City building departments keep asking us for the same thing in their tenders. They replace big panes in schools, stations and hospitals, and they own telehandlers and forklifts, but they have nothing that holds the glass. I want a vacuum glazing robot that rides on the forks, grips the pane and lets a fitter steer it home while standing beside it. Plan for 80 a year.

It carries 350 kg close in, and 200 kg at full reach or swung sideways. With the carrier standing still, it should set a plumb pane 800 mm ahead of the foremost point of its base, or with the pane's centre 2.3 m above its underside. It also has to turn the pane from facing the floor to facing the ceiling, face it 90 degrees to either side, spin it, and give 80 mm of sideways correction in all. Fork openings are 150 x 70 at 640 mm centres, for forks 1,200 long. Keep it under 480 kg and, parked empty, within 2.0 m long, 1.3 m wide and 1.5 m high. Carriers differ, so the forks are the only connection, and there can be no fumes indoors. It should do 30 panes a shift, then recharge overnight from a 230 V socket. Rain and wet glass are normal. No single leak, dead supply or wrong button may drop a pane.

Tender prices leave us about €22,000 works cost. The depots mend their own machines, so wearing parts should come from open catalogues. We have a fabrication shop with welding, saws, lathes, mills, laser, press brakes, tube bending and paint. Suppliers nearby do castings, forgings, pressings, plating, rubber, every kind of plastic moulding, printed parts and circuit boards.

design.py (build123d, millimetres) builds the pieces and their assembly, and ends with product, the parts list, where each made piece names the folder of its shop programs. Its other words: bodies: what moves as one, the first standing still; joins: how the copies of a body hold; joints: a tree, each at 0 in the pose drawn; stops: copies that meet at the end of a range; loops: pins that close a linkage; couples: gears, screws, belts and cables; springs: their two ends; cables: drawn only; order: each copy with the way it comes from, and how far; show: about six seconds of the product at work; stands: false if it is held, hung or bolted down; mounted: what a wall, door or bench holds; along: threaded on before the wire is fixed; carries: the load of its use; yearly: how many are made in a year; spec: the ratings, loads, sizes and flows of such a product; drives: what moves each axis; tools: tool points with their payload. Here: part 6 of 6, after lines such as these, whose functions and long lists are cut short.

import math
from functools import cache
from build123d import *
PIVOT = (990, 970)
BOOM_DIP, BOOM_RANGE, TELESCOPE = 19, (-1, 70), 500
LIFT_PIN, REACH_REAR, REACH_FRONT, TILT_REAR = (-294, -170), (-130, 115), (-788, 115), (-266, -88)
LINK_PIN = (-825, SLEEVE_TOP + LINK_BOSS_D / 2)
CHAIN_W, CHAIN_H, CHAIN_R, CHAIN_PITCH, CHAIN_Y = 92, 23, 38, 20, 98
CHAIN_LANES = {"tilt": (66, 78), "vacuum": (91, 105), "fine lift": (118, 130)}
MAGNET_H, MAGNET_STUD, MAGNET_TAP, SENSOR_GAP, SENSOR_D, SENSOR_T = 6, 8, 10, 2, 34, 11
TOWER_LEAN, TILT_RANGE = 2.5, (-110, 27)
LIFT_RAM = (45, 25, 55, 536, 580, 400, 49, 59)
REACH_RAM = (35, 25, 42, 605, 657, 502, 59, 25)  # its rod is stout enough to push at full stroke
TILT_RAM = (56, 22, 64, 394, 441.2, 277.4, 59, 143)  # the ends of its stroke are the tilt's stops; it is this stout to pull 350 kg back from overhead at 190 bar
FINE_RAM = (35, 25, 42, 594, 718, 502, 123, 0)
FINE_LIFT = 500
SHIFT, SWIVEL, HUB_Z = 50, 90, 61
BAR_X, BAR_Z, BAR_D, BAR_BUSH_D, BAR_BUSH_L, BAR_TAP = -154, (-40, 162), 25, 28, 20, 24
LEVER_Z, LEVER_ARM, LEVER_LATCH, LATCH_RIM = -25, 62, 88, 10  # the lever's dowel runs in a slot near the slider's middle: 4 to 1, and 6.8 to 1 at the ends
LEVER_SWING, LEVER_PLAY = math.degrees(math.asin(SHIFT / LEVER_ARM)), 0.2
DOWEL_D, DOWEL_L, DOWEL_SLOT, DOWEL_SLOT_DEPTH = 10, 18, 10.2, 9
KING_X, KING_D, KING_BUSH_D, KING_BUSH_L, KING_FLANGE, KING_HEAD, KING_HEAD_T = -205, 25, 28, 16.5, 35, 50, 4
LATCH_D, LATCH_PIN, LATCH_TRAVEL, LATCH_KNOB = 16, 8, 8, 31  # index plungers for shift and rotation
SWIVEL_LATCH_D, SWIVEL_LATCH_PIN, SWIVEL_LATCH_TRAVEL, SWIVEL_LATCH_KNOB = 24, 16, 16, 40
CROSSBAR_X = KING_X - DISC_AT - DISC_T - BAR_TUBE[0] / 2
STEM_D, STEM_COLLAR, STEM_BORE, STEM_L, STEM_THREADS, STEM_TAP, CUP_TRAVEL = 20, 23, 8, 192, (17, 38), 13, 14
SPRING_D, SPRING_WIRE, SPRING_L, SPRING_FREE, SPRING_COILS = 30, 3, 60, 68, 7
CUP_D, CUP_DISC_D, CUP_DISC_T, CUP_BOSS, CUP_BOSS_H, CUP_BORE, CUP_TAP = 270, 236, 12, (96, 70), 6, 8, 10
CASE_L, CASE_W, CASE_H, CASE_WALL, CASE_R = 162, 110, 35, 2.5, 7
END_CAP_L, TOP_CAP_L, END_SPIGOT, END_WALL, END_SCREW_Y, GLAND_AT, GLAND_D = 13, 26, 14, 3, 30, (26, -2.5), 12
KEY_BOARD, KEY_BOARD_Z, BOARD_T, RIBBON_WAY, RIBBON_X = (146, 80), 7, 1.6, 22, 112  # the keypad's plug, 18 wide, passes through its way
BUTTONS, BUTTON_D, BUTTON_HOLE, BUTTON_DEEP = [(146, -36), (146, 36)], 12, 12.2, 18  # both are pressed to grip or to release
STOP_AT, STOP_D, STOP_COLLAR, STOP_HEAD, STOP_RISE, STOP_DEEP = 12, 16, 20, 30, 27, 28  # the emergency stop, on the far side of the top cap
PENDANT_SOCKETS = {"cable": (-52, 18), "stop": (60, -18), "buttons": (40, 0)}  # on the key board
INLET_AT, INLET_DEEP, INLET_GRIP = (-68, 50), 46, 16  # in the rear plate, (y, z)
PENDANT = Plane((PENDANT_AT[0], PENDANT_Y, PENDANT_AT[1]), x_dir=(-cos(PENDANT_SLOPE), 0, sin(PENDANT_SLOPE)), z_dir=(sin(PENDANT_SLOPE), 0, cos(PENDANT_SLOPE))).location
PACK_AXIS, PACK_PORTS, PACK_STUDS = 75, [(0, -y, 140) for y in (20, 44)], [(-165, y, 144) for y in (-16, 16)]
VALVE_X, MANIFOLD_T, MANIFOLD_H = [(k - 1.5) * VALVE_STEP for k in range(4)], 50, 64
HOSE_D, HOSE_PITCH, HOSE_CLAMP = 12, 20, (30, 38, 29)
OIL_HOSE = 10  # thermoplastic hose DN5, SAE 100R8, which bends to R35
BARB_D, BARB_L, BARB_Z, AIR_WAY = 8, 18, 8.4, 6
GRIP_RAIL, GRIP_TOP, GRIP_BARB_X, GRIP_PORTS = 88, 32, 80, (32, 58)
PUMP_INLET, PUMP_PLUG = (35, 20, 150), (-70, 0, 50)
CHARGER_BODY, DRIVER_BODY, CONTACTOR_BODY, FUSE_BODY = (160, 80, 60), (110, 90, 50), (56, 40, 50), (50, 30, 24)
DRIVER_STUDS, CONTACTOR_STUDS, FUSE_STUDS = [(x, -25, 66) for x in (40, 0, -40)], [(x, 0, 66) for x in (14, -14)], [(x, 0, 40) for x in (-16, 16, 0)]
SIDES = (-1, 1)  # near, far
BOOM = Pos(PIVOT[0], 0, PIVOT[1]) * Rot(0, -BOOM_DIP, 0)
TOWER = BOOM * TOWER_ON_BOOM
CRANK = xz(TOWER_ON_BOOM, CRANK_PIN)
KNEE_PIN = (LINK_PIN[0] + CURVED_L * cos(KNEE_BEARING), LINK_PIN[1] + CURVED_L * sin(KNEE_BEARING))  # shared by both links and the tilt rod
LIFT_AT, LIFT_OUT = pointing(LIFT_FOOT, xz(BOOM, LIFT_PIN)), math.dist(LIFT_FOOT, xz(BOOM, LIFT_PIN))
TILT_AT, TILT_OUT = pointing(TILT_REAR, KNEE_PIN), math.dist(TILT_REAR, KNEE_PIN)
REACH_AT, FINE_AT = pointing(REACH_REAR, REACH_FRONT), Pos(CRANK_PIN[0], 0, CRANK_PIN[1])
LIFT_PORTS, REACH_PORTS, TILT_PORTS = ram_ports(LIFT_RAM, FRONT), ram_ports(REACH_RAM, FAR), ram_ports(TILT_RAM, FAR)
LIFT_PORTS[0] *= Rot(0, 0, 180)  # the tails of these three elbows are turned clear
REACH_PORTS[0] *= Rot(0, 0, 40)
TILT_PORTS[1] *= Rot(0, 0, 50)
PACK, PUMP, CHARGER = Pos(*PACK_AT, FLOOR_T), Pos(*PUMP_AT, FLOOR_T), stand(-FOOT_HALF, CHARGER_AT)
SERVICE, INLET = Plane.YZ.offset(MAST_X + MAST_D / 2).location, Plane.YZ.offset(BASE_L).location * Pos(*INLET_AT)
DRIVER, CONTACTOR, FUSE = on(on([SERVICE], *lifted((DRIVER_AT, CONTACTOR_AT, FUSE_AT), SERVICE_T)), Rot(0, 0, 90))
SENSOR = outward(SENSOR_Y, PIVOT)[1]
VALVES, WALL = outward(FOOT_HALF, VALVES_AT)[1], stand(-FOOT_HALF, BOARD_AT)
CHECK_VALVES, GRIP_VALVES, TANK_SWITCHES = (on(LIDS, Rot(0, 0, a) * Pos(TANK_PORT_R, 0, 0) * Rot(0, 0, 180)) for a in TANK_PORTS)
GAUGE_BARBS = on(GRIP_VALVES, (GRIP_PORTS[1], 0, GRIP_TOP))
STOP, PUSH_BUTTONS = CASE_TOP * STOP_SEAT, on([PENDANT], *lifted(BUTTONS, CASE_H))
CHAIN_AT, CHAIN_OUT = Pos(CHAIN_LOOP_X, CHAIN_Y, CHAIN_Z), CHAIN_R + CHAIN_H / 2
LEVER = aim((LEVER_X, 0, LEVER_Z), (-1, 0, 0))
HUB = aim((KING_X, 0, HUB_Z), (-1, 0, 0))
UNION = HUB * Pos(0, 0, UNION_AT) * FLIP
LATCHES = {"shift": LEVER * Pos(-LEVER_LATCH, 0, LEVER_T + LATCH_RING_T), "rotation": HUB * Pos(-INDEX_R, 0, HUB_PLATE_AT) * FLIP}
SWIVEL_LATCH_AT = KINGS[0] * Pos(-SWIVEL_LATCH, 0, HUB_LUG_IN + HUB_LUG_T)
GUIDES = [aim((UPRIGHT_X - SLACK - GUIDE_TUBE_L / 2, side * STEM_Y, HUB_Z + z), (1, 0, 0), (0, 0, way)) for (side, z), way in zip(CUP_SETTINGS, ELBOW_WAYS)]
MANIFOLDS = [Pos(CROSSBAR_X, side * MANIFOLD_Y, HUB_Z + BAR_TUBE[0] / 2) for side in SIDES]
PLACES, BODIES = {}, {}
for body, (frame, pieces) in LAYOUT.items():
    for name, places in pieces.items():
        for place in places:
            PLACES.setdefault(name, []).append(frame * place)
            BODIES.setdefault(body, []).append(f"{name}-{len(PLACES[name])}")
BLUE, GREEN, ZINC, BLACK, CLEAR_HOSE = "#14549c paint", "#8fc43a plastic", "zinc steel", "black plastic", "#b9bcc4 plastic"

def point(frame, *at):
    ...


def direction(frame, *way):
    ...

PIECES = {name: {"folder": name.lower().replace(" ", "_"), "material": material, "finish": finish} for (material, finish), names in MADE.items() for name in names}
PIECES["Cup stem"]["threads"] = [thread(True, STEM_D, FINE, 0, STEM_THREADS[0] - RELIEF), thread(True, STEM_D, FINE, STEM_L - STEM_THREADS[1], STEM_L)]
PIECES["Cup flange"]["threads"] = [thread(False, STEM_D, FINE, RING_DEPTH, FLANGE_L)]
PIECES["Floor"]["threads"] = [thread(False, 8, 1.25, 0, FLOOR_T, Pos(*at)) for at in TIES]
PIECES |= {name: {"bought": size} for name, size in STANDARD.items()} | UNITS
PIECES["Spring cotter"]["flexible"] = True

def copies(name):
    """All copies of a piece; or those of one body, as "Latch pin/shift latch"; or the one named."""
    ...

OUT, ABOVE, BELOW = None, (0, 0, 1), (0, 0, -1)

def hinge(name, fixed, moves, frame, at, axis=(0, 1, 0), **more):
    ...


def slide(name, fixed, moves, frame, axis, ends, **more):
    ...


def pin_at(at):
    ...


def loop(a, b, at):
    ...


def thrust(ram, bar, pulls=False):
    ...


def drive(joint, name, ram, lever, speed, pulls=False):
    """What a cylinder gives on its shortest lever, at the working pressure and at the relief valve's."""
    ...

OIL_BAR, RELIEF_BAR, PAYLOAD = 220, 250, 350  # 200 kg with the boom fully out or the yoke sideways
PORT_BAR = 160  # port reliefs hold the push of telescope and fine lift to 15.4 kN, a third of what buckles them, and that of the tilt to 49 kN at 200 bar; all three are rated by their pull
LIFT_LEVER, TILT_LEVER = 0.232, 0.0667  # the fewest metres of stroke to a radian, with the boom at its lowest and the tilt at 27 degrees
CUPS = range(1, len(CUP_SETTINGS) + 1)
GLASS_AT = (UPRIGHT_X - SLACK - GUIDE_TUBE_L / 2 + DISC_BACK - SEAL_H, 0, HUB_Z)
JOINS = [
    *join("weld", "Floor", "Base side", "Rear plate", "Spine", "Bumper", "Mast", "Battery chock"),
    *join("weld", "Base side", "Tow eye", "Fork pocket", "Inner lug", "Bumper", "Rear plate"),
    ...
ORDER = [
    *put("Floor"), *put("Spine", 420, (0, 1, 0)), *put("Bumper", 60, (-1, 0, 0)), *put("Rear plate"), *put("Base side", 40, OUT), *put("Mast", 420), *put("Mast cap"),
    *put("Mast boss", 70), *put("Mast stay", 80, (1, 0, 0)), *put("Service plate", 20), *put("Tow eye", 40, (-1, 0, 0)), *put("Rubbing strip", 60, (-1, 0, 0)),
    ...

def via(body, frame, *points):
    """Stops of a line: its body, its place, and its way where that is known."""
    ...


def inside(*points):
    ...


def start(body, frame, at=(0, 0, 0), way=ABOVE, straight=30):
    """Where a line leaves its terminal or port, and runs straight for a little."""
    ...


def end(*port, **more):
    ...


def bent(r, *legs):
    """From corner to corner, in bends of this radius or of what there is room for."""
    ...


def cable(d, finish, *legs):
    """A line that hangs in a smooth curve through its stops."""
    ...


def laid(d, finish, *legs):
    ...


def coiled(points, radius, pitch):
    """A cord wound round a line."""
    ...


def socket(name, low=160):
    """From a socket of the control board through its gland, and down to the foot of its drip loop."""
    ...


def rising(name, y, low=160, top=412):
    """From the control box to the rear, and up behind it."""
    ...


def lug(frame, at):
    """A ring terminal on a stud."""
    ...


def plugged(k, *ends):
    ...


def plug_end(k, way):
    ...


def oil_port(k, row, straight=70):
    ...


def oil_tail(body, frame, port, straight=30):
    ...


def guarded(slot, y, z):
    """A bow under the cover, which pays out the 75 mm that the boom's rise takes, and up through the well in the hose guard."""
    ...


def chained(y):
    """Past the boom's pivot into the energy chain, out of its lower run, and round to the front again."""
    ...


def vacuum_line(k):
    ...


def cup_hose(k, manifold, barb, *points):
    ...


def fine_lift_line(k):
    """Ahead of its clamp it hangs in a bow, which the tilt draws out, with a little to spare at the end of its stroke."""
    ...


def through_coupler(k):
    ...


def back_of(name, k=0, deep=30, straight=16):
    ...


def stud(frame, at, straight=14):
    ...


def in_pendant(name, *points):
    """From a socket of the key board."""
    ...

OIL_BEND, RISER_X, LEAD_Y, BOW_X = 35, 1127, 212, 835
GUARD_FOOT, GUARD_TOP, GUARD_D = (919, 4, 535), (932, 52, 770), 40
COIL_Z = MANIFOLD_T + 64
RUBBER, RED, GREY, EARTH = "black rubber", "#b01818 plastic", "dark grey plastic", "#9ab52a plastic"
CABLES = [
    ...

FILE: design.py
    laid(7, RUBBER, start("base", INLET, (0, 0, -INLET_DEEP - INLET_GRIP), BELOW, 38)),
    *[laid(3, EARTH, source, stud(PLACES["Earth screw"][0], (0, y, 6), high)[::-1]) for source, y, high in ((via("base", INLET, (6, -6, -INLET_DEEP - INLET_GRIP)), 3, 30), (via("base", CHARGER, (CHARGER_BODY[0] / 2, -10, 45)), -3, 51))],
    laid(4, RED, via("base", CHARGER, (CHARGER_BODY[0] / 2, 30, 26)), inside((1070, -63, 105), (RISER_X, -45, 105), (RISER_X, -45, 420), (RISER_X, 60, 420), (1095, 60, 500)), lug(FUSE, FUSE_STUDS[2])),
    laid(4, RUBBER, via("base", CHARGER, (CHARGER_BODY[0] / 2, 30, 32)), inside((1070, -69, 105), (RISER_X, -51, 105), (RISER_X, -51, 445)), lug(DRIVER, DRIVER_STUDS[2])),
    # Control; the leads to each panel are gathered in its plug
    laid(6, GREY, rising("supply", -98, 150, 440), inside((1136, -140, 470)), plugged(0, 46, -80), back_of("Key switch", deep=45, straight=28)),
    laid(4, RED, lug(FUSE, FUSE_STUDS[2]), inside((1120, 60, 545), (1132, -110, 545)), plug_end(0, 1)[::-1]),
    laid(4, RUBBER, lug(DRIVER, DRIVER_STUDS[2]), inside((1132, -100, 465)), plug_end(0, 1)[::-1]),
    laid(5, GREY, rising("panel", -90, 170), inside((1135, 140, 470)), plugged(1, 45, -60), back_of("Battery indicator", straight=22)),
    *[laid(4, GREY, plug_end(1, -1), inside((1000, 115, 480)), back_of(name, deep=35)) for name in ("Red lamp", "Green lamp")],
    laid(4, GREY, plug_end(1, 1), plug_end(0, 1)[::-1]),
    laid(4, GREY, plug_end(0, -1), inside((990, -125, 497)), back_of("Buzzer", deep=35)),
    laid(6, GREY, socket("pump", 150), inside((672, -75, 170), (672, -135, 110)), end("base", PUMP, PUMP_PLUG, (-1, 0, 0), 23)),
    laid(5, GREY, rising("contactor", -82, 140, 425), end("base", CONTACTOR, (-CONTACTOR_BODY[0] / 2, 0, 30), (-1, 0, 0), 47)),
    laid(5, GREY, rising("speed", -66, 130, 432), end("base", DRIVER, (-38, DRIVER_BODY[1] / 2, 30), (0, 1, 0), 21)),
    laid(6, GREY, rising("valves", -74, 160, 410), inside((1115, 60, 416)), end("base", VALVES, (VALVE_X[3], -90, COIL_Z), (0, -1, 0), 26)),
    *[laid(5, GREY, start("base", VALVES, (VALVE_X[k + 1] - 6, way * 90, COIL_Z), (0, way, 0), 19), end("base", VALVES, (VALVE_X[k] + 6, way * 90, COIL_Z), (0, way, 0), 19)) for k in range(3) for way in (-1, 1)],
    laid(5, GREY, start("base", VALVES, (VALVE_X[3] + 8, -90, COIL_Z), (0, -1, 0), 19), via("base", VALVES, *[(VALVE_X[3] + 44, way * 109, COIL_Z) for way in (-1, 1)]), end("base", VALVES, (VALVE_X[3] + 8, 90, COIL_Z), (0, 1, 0), 19)),
    laid(5, GREY, socket("transducer", 140), inside((862, -70, 140), (862, -55, 184), (862, 62, 184)), end("base", VALVES, (VALVE_X[0], MANIFOLD_H / 2 + 50, MANIFOLD_T / 2), (0, 1, 0), 34)),
    laid(5, GREY, rising("angle", -58, 170, 590), inside((1070, 32, 590), (1020, 32, 590), (1020, 32, 780), (1032, 58, 880)), end("base", SENSOR, (SENSOR_D / 2, 0, -SENSOR_T / 2), (1, 0, 0), 25)),
    laid(6, GREY, socket("tank 1", 170), inside((878, -100, 170), (878, -159, 424)), stud(PLACES["Vacuum switch"][0], (0, 0, 55), 33)[::-1]),
    laid(6, GREY, rising("tank 2", -106, 160, 424), stud(PLACES["Vacuum switch"][1], (0, 0, 55), 33)[::-1]),
    *[laid(4, GREY, stud(PLACES["Vacuum switch"][k], (0, 0, 55), 16), stud(PLACES[name][k], (0, 0, high), 103 - high)[::-1]) for k in (0, 1) for name, high in (("Grip valve", GRIP_TOP + 38), ("Tank switch", 55))],
    cable(5, RUBBER, bent(15, in_pendant("cable", (PENDANT_SOCKETS["cable"][0] + END_CAP_L + CASE_L / 2, 22, 22), (END_CAP_L + 8, GLAND_AT[0], CASE_H / 2 + GLAND_AT[1]), (-25, GLAND_AT[0], CASE_H / 2 + GLAND_AT[1]))), inside((1060, -152, 790), (1058, -185, 680)),
          coiled([(1055, -198, 640), (1050, -215, 590), (1040, -236, 545), (1006, -242, 512), (961, -232, 527), (915, -188, 574), (888, -142, 608), (862, -90, 614), (840, -36, 608), (838, -26, 570)], 6.5, 6),
          bent(18, inside((838, -30, 535), (822, -60, 440), (850, -77, 165)), socket("pendant", 165)[::-1])),
    laid(4, GREY, in_pendant("stop", (154, -18, 24), (187, -5, CASE_H / 2)), via("base", STOP, (0, 0, -STOP_DEEP))),
    *[laid(2, GREY, in_pendant("buttons", (134, y / 6, 13), (x, y * 0.75, 13), (x, y, CASE_H - BUTTON_DEEP))) for x, y in BUTTONS],
    laid(1, GREY, via("base", PENDANT, (RIBBON_X, 0, KEY_BOARD_Z + BOARD_T), (RIBBON_X, 0, CASE_H))),  # the keypad's flat tail
    # Oil
    *[laid(12, RUBBER, stud(PACK, PACK_PORTS[k], 34), end("base", VALVES, (-30 + 50 * k, MANIFOLD_H / 2, MANIFOLD_T / 2), (0, 1, 0), 34)) for k in (0, 1)],
    laid(OIL_HOSE, RUBBER, oil_port(0, 0, 50), inside((800, 62, 382)), oil_tail("lift barrel", LIFT_AT, LIFT_PORTS[0], 110)),
    laid(OIL_HOSE, RUBBER, oil_port(0, 1, 40), inside((800, 73, 372)), oil_tail("lift barrel", LIFT_AT, LIFT_PORTS[1], 130)),
    cable(OIL_HOSE, RUBBER, bent(OIL_BEND, oil_port(3, 0, 94), guarded(6, 51, 426)), bent(OIL_BEND, via("boom", BOOM, (-70, 46, -10), (-58, 46, 79)), oil_tail("boom", BOOM * REACH_AT, REACH_PORTS[0], 18))),
    cable(OIL_HOSE, RUBBER, bent(OIL_BEND, oil_port(3, 1, 94), guarded(7, 73, 426)), bent(OIL_BEND, via("boom", BOOM, (-58, 46, -10), (-44, 46, 98), (-135, 70, 100), (-250, 68, 112), (-400, 51, 115)), oil_tail("boom", BOOM * REACH_AT, REACH_PORTS[1]))),
    cable(OIL_HOSE, RUBBER, bent(OIL_BEND, oil_port(1, 0, 61), guarded(2, 51, 393)), bent(CHAIN_R, chained(CHAIN_LANES["tilt"][0]), via("sleeve", BOOM, (-195, 64, -103)), oil_tail("tilt barrel", BOOM * TILT_AT, TILT_PORTS[0], 20))),
    cable(OIL_HOSE, RUBBER, bent(OIL_BEND, oil_port(1, 1, 61), guarded(3, 73, 393)), bent(CHAIN_R, chained(CHAIN_LANES["tilt"][1]), via("sleeve", BOOM, (-340, 78, -103))),
          via("tilt barrel", BOOM, (-440, 70, -128), (-520, 62, -158)), oil_tail("tilt barrel", BOOM * TILT_AT, TILT_PORTS[1], 8)),
    *[fine_lift_line(k) for k in (0, 1)],
    laid(GUARD_D, RUBBER, inside(GUARD_FOOT, GUARD_TOP)),  # hose guard
    # The tanks lie between cups and pump and trap the water that wet glass gives off, which runs out at their drain plugs.
    # Vacuum: pump > check valve > tank and its switch > grip valve > switch and gauge > union > manifold > three cups; a tee joins the two lines at the pump's filter
    *[laid(HOSE_D, CLEAR_HOSE, stud(PUMP, PUMP_INLET, 80), inside(*([(830, -182, 396)], [(815, -205, 400), (975, -208, 400)])[k]), stud(CHECK_VALVES[k], (0, 0, 50), 42 + 4 * k)[::-1]) for k in (0, 1)],
    *[laid(HOSE_D, CLEAR_HOSE, stud(GAUGE_BARBS[k], (0, 0, 28), (100, 96)[k]), back_of("Gauge case", 1 - k, straight=46)) for k in (0, 1)],
    *[vacuum_line(k) for k in (0, 1)],
    *[cable(6, CLEAR_HOSE, start("yoke", TOWER * UNION, (0, -4 * side, -10), BELOW, 60), via("yoke", TOWER, (CROSSBAR_X - 6, 25 * side, HUB_Z - 4)), end("yoke", TOWER * MANIFOLDS[k], way=BELOW, straight=6)) for k, side in enumerate(SIDES)],
    cup_hose(1, 0, 0, (-307, -321, 424), (-328, -312, 320), (-347, -298, 230), (-346, -285, 172), *through_coupler(0), (-304, -150, 185), (-316, -98, 188)),
    cup_hose(2, 0, 1, (-300, -300, 116), (-342, -272, 130), (-364, -248, 192), (-355, -200, 258), (-325, -135, 269), (-312, -72, 215)),
    cup_hose(3, 1, 2, (-272, -310, -277), (-287, -270, -189), (-310, -160, -105), (-348, 10, -45)),
    cup_hose(4, 1, 1, (-262, 316, 365), (-250, 295, 295), *through_coupler(1), (-290, 160, 170), (-314, 104, 174)),
    cup_hose(5, 1, 0, (-298, 284, 100), (-326, 220, 112), (-340, 150, 172), (-332, 86, 190)),
    cup_hose(6, 0, 2, (-312, 305, -385), (-380, 255, -436), (-436, 180, -430), (-415, 90, -308), (-364, -35, -100)),
]

product = {
    "name": "Fork-mounted vacuum glazing robot, 350 kg",
    "yearly": 80,
    "pieces": PIECES,
    "bodies": BODIES,
    "joins": JOINS,
    "joints": [  # only the latches are interlocks; the other moves under "after" lift the yoke clear of the cover and the floor
        hinge("lift", "base", "boom", BOOM, (0, 0, 0), range=list(BOOM_RANGE)),
        hinge("lift foot", "base", "lift barrel", LIFT_AT, (0, 0, 0)),
        slide("lift stroke", "lift barrel", "lift rod", LIFT_AT, ABOVE, (round(LIFT_RAM[4] - LIFT_OUT, 2), round(LIFT_RAM[4] + LIFT_RAM[5] - LIFT_OUT, 2))),
        slide("telescope", "boom", "sleeve", BOOM, (-1, 0, 0), (0, TELESCOPE), after={"lift": 20}),
        slide("chain", "boom", "chain", BOOM * CHAIN_AT, (-1, 0, 0), (0, TELESCOPE / 2)),
        hinge("tilt", "sleeve", "tower", TOWER, (0, 0, 0), range=list(TILT_RANGE), after={"lift": 40}),  # the 180 degrees from floor to ceiling take the boom's swing as well
        hinge("curved link", "sleeve", "curved links", BOOM, pin_at(LINK_PIN)),
        hinge("short link", "tower", "short links", BOOM, pin_at(CRANK)),
        hinge("tilt foot", "sleeve", "tilt barrel", BOOM, pin_at(TILT_REAR)),
        slide("tilt stroke", "tilt barrel", "tilt rod", BOOM * TILT_AT, ABOVE, (round(TILT_RAM[4] - TILT_OUT, 2), round(TILT_RAM[4] + TILT_RAM[5] - TILT_OUT, 2))),
        slide("fine lift", "tower", "carriage", TOWER, ABOVE, (0, FINE_LIFT)),
        slide("shift", "carriage", "slider", TOWER * Pos(BAR_X, 0, BAR_Z[0]), (0, 1, 0), (-SHIFT, SHIFT), after={"shift latch": LATCH_TRAVEL}, holds_by=["Latch pin-1", "Carriage back-1"]),
        hinge("shift lever", "carriage", "lever", TOWER * LEVER, (0, 0, 0), ABOVE, range=[-round(LEVER_SWING, 1), round(LEVER_SWING, 1)], after={"shift latch": LATCH_TRAVEL}, holds_by=["Latch pin-1", "Carriage back-1"]),
        hinge("swivel", "slider", "hub", TOWER, (KING_X, 0, HUB_Z), ABOVE, range=[-SWIVEL, SWIVEL], after={"swivel latch": SWIVEL_LATCH_TRAVEL, "fine lift": FINE_LIFT}, holds_by=["Swivel latch pin-1", "Swivel quadrant-1"]),
        hinge("rotation", "hub", "yoke", TOWER * HUB, (0, 0, 0), ABOVE, after={"rotation latch": LATCH_TRAVEL, "fine lift": FINE_LIFT / 2}, holds_by=["Latch pin-2", "Index disc-1"]),
        *[slide(f"{name} latch", fixed, f"{name} latch", TOWER * LATCHES[name], ABOVE, (0, LATCH_TRAVEL), holds_by=[f"Latch pin-{k}", f"Latch body-{k}"])
          for k, (name, fixed) in enumerate(zip(LATCHES, ("lever", "hub")), 1)],
        slide("swivel latch", "hub", "swivel latch", TOWER * SWIVEL_LATCH_AT, ABOVE, (0, SWIVEL_LATCH_TRAVEL), holds_by=["Swivel latch pin-1", "Swivel latch body-1"]),
        *[slide(f"cup {k}", "yoke", f"cup {k}", TOWER * GUIDES[k - 1], ABOVE, (0, CUP_TRAVEL)) for k in CUPS],
    ],
    "loops": [
        loop("lift rod", "boom", LIFT_PIN),
        loop("short links", "curved links", KNEE_PIN),
        loop("tilt rod", "curved links", KNEE_PIN),
        {"between": ["slider", "lever"], "type": "slot", "at": point(TOWER * LEVER, LEVER_ARM, 0, DOWEL_L - DOWEL_SLOT_DEPTH / 2), "axis": direction(TOWER, 1, 0, 0), "along": direction(TOWER, *ABOVE)},
    ],
    "couples": [{"follows": "chain", "drive": "telescope", "ratio": 0.5, "cable": True}],  # the hoses in it draw the bend along
    "stops": [
        *[{"joint": "tilt", "at": at, "between": ["Tilt rod-1", "Tilt barrel-1"]} for at in TILT_RANGE],
        *[{"joint": "shift", "at": side * SHIFT, "between": ["Slider-1", f"Carriage side-{k}"]} for k, side in enumerate(SIDES, 1)],
        *[{"joint": f"cup {k}", "at": at, "between": [f"{piece}-{k}", f"Stem guide-{k}"]} for k in CUPS for at, piece in ((0, "Stem nut"), (CUP_TRAVEL, "Cup stem"))],
    ],
    "springs": [{"copy": f"Cup spring-{k}", "from": ["yoke", point(TOWER * GUIDES[k - 1], 0, 0, 0)], "to": [f"cup {k}", point(TOWER * GUIDES[k - 1], 0, 0, -SPRING_L)]} for k in CUPS],
    "drives": [
        drive("lift", "Lift", LIFT_RAM, LIFT_LEVER, 3),
        drive("telescope", "Telescope", REACH_RAM, 1, 50, pulls=True),
        drive("tilt", "Tilt", TILT_RAM, TILT_LEVER, 8, pulls=True),
        drive("fine lift", "Fine-lift", FINE_RAM, 1, 40, pulls=True),
    ],
    "tools": [{"on": "Crossbar-1", "at": point(TOWER, *GLASS_AT), "payload_kg": PAYLOAD}],
    "cables": CABLES,
    "order": ORDER,
    "show": [
        {"move": {"lift": 40, "tilt": -42}, "seconds": 1.5},
        {"move": {"telescope": 450, "fine lift": 400, "rotation latch": LATCH_TRAVEL, "swivel latch": SWIVEL_LATCH_TRAVEL, "shift latch": LATCH_TRAVEL}, "seconds": 1.2},
        {"move": {"rotation": 90, "shift": 40}, "seconds": 1},
        {"move": {"swivel": 45}, "seconds": 0.7},
        {"move": {"swivel": 0, "shift": 0, "rotation": 0}, "seconds": 0.8},
        {"move": {"lift": 0, "tilt": 0, "telescope": 0, "fine lift": 0}, "seconds": 1.5},
    ],
    "carries": [{"on": copies("Cup disc"), "newtons": round(PAYLOAD * 9.81)}],
    "stands": False,  # it works on a carrier's forks; empty, it also stands on its floor and pockets
    "mounted": copies("Fork pocket"),
    "spec": {
        "grams": 400000, "volts": 24, "watts": 1200,
        "work": [
            {"drive": "lift stroke", "by": "fluid", "out": "lift", "travel": BOOM_RANGE[1], "newtons": round(PAYLOAD * 9.81 * (PIVOT[0] - point(TOWER, *GLASS_AT)[0])), "rated": thrust(LIFT_RAM, OIL_BAR)},
            {"drive": "fine lift", "by": "fluid", "out": "fine lift", "travel": FINE_LIFT, "newtons": round(PAYLOAD * 9.81), "rated": thrust(FINE_RAM, PORT_BAR)},
        ],
        "flows": [{"of": "air", "bar": -0.8, "bore": 5, "in": point(PLACES["Cup disc"][0], 0, 0, 2 - CUP_DISC_T), "out": point(PLACES["Hose elbow"][0], BARB_L + 5, 0, BARB_Z)}],
    },
}
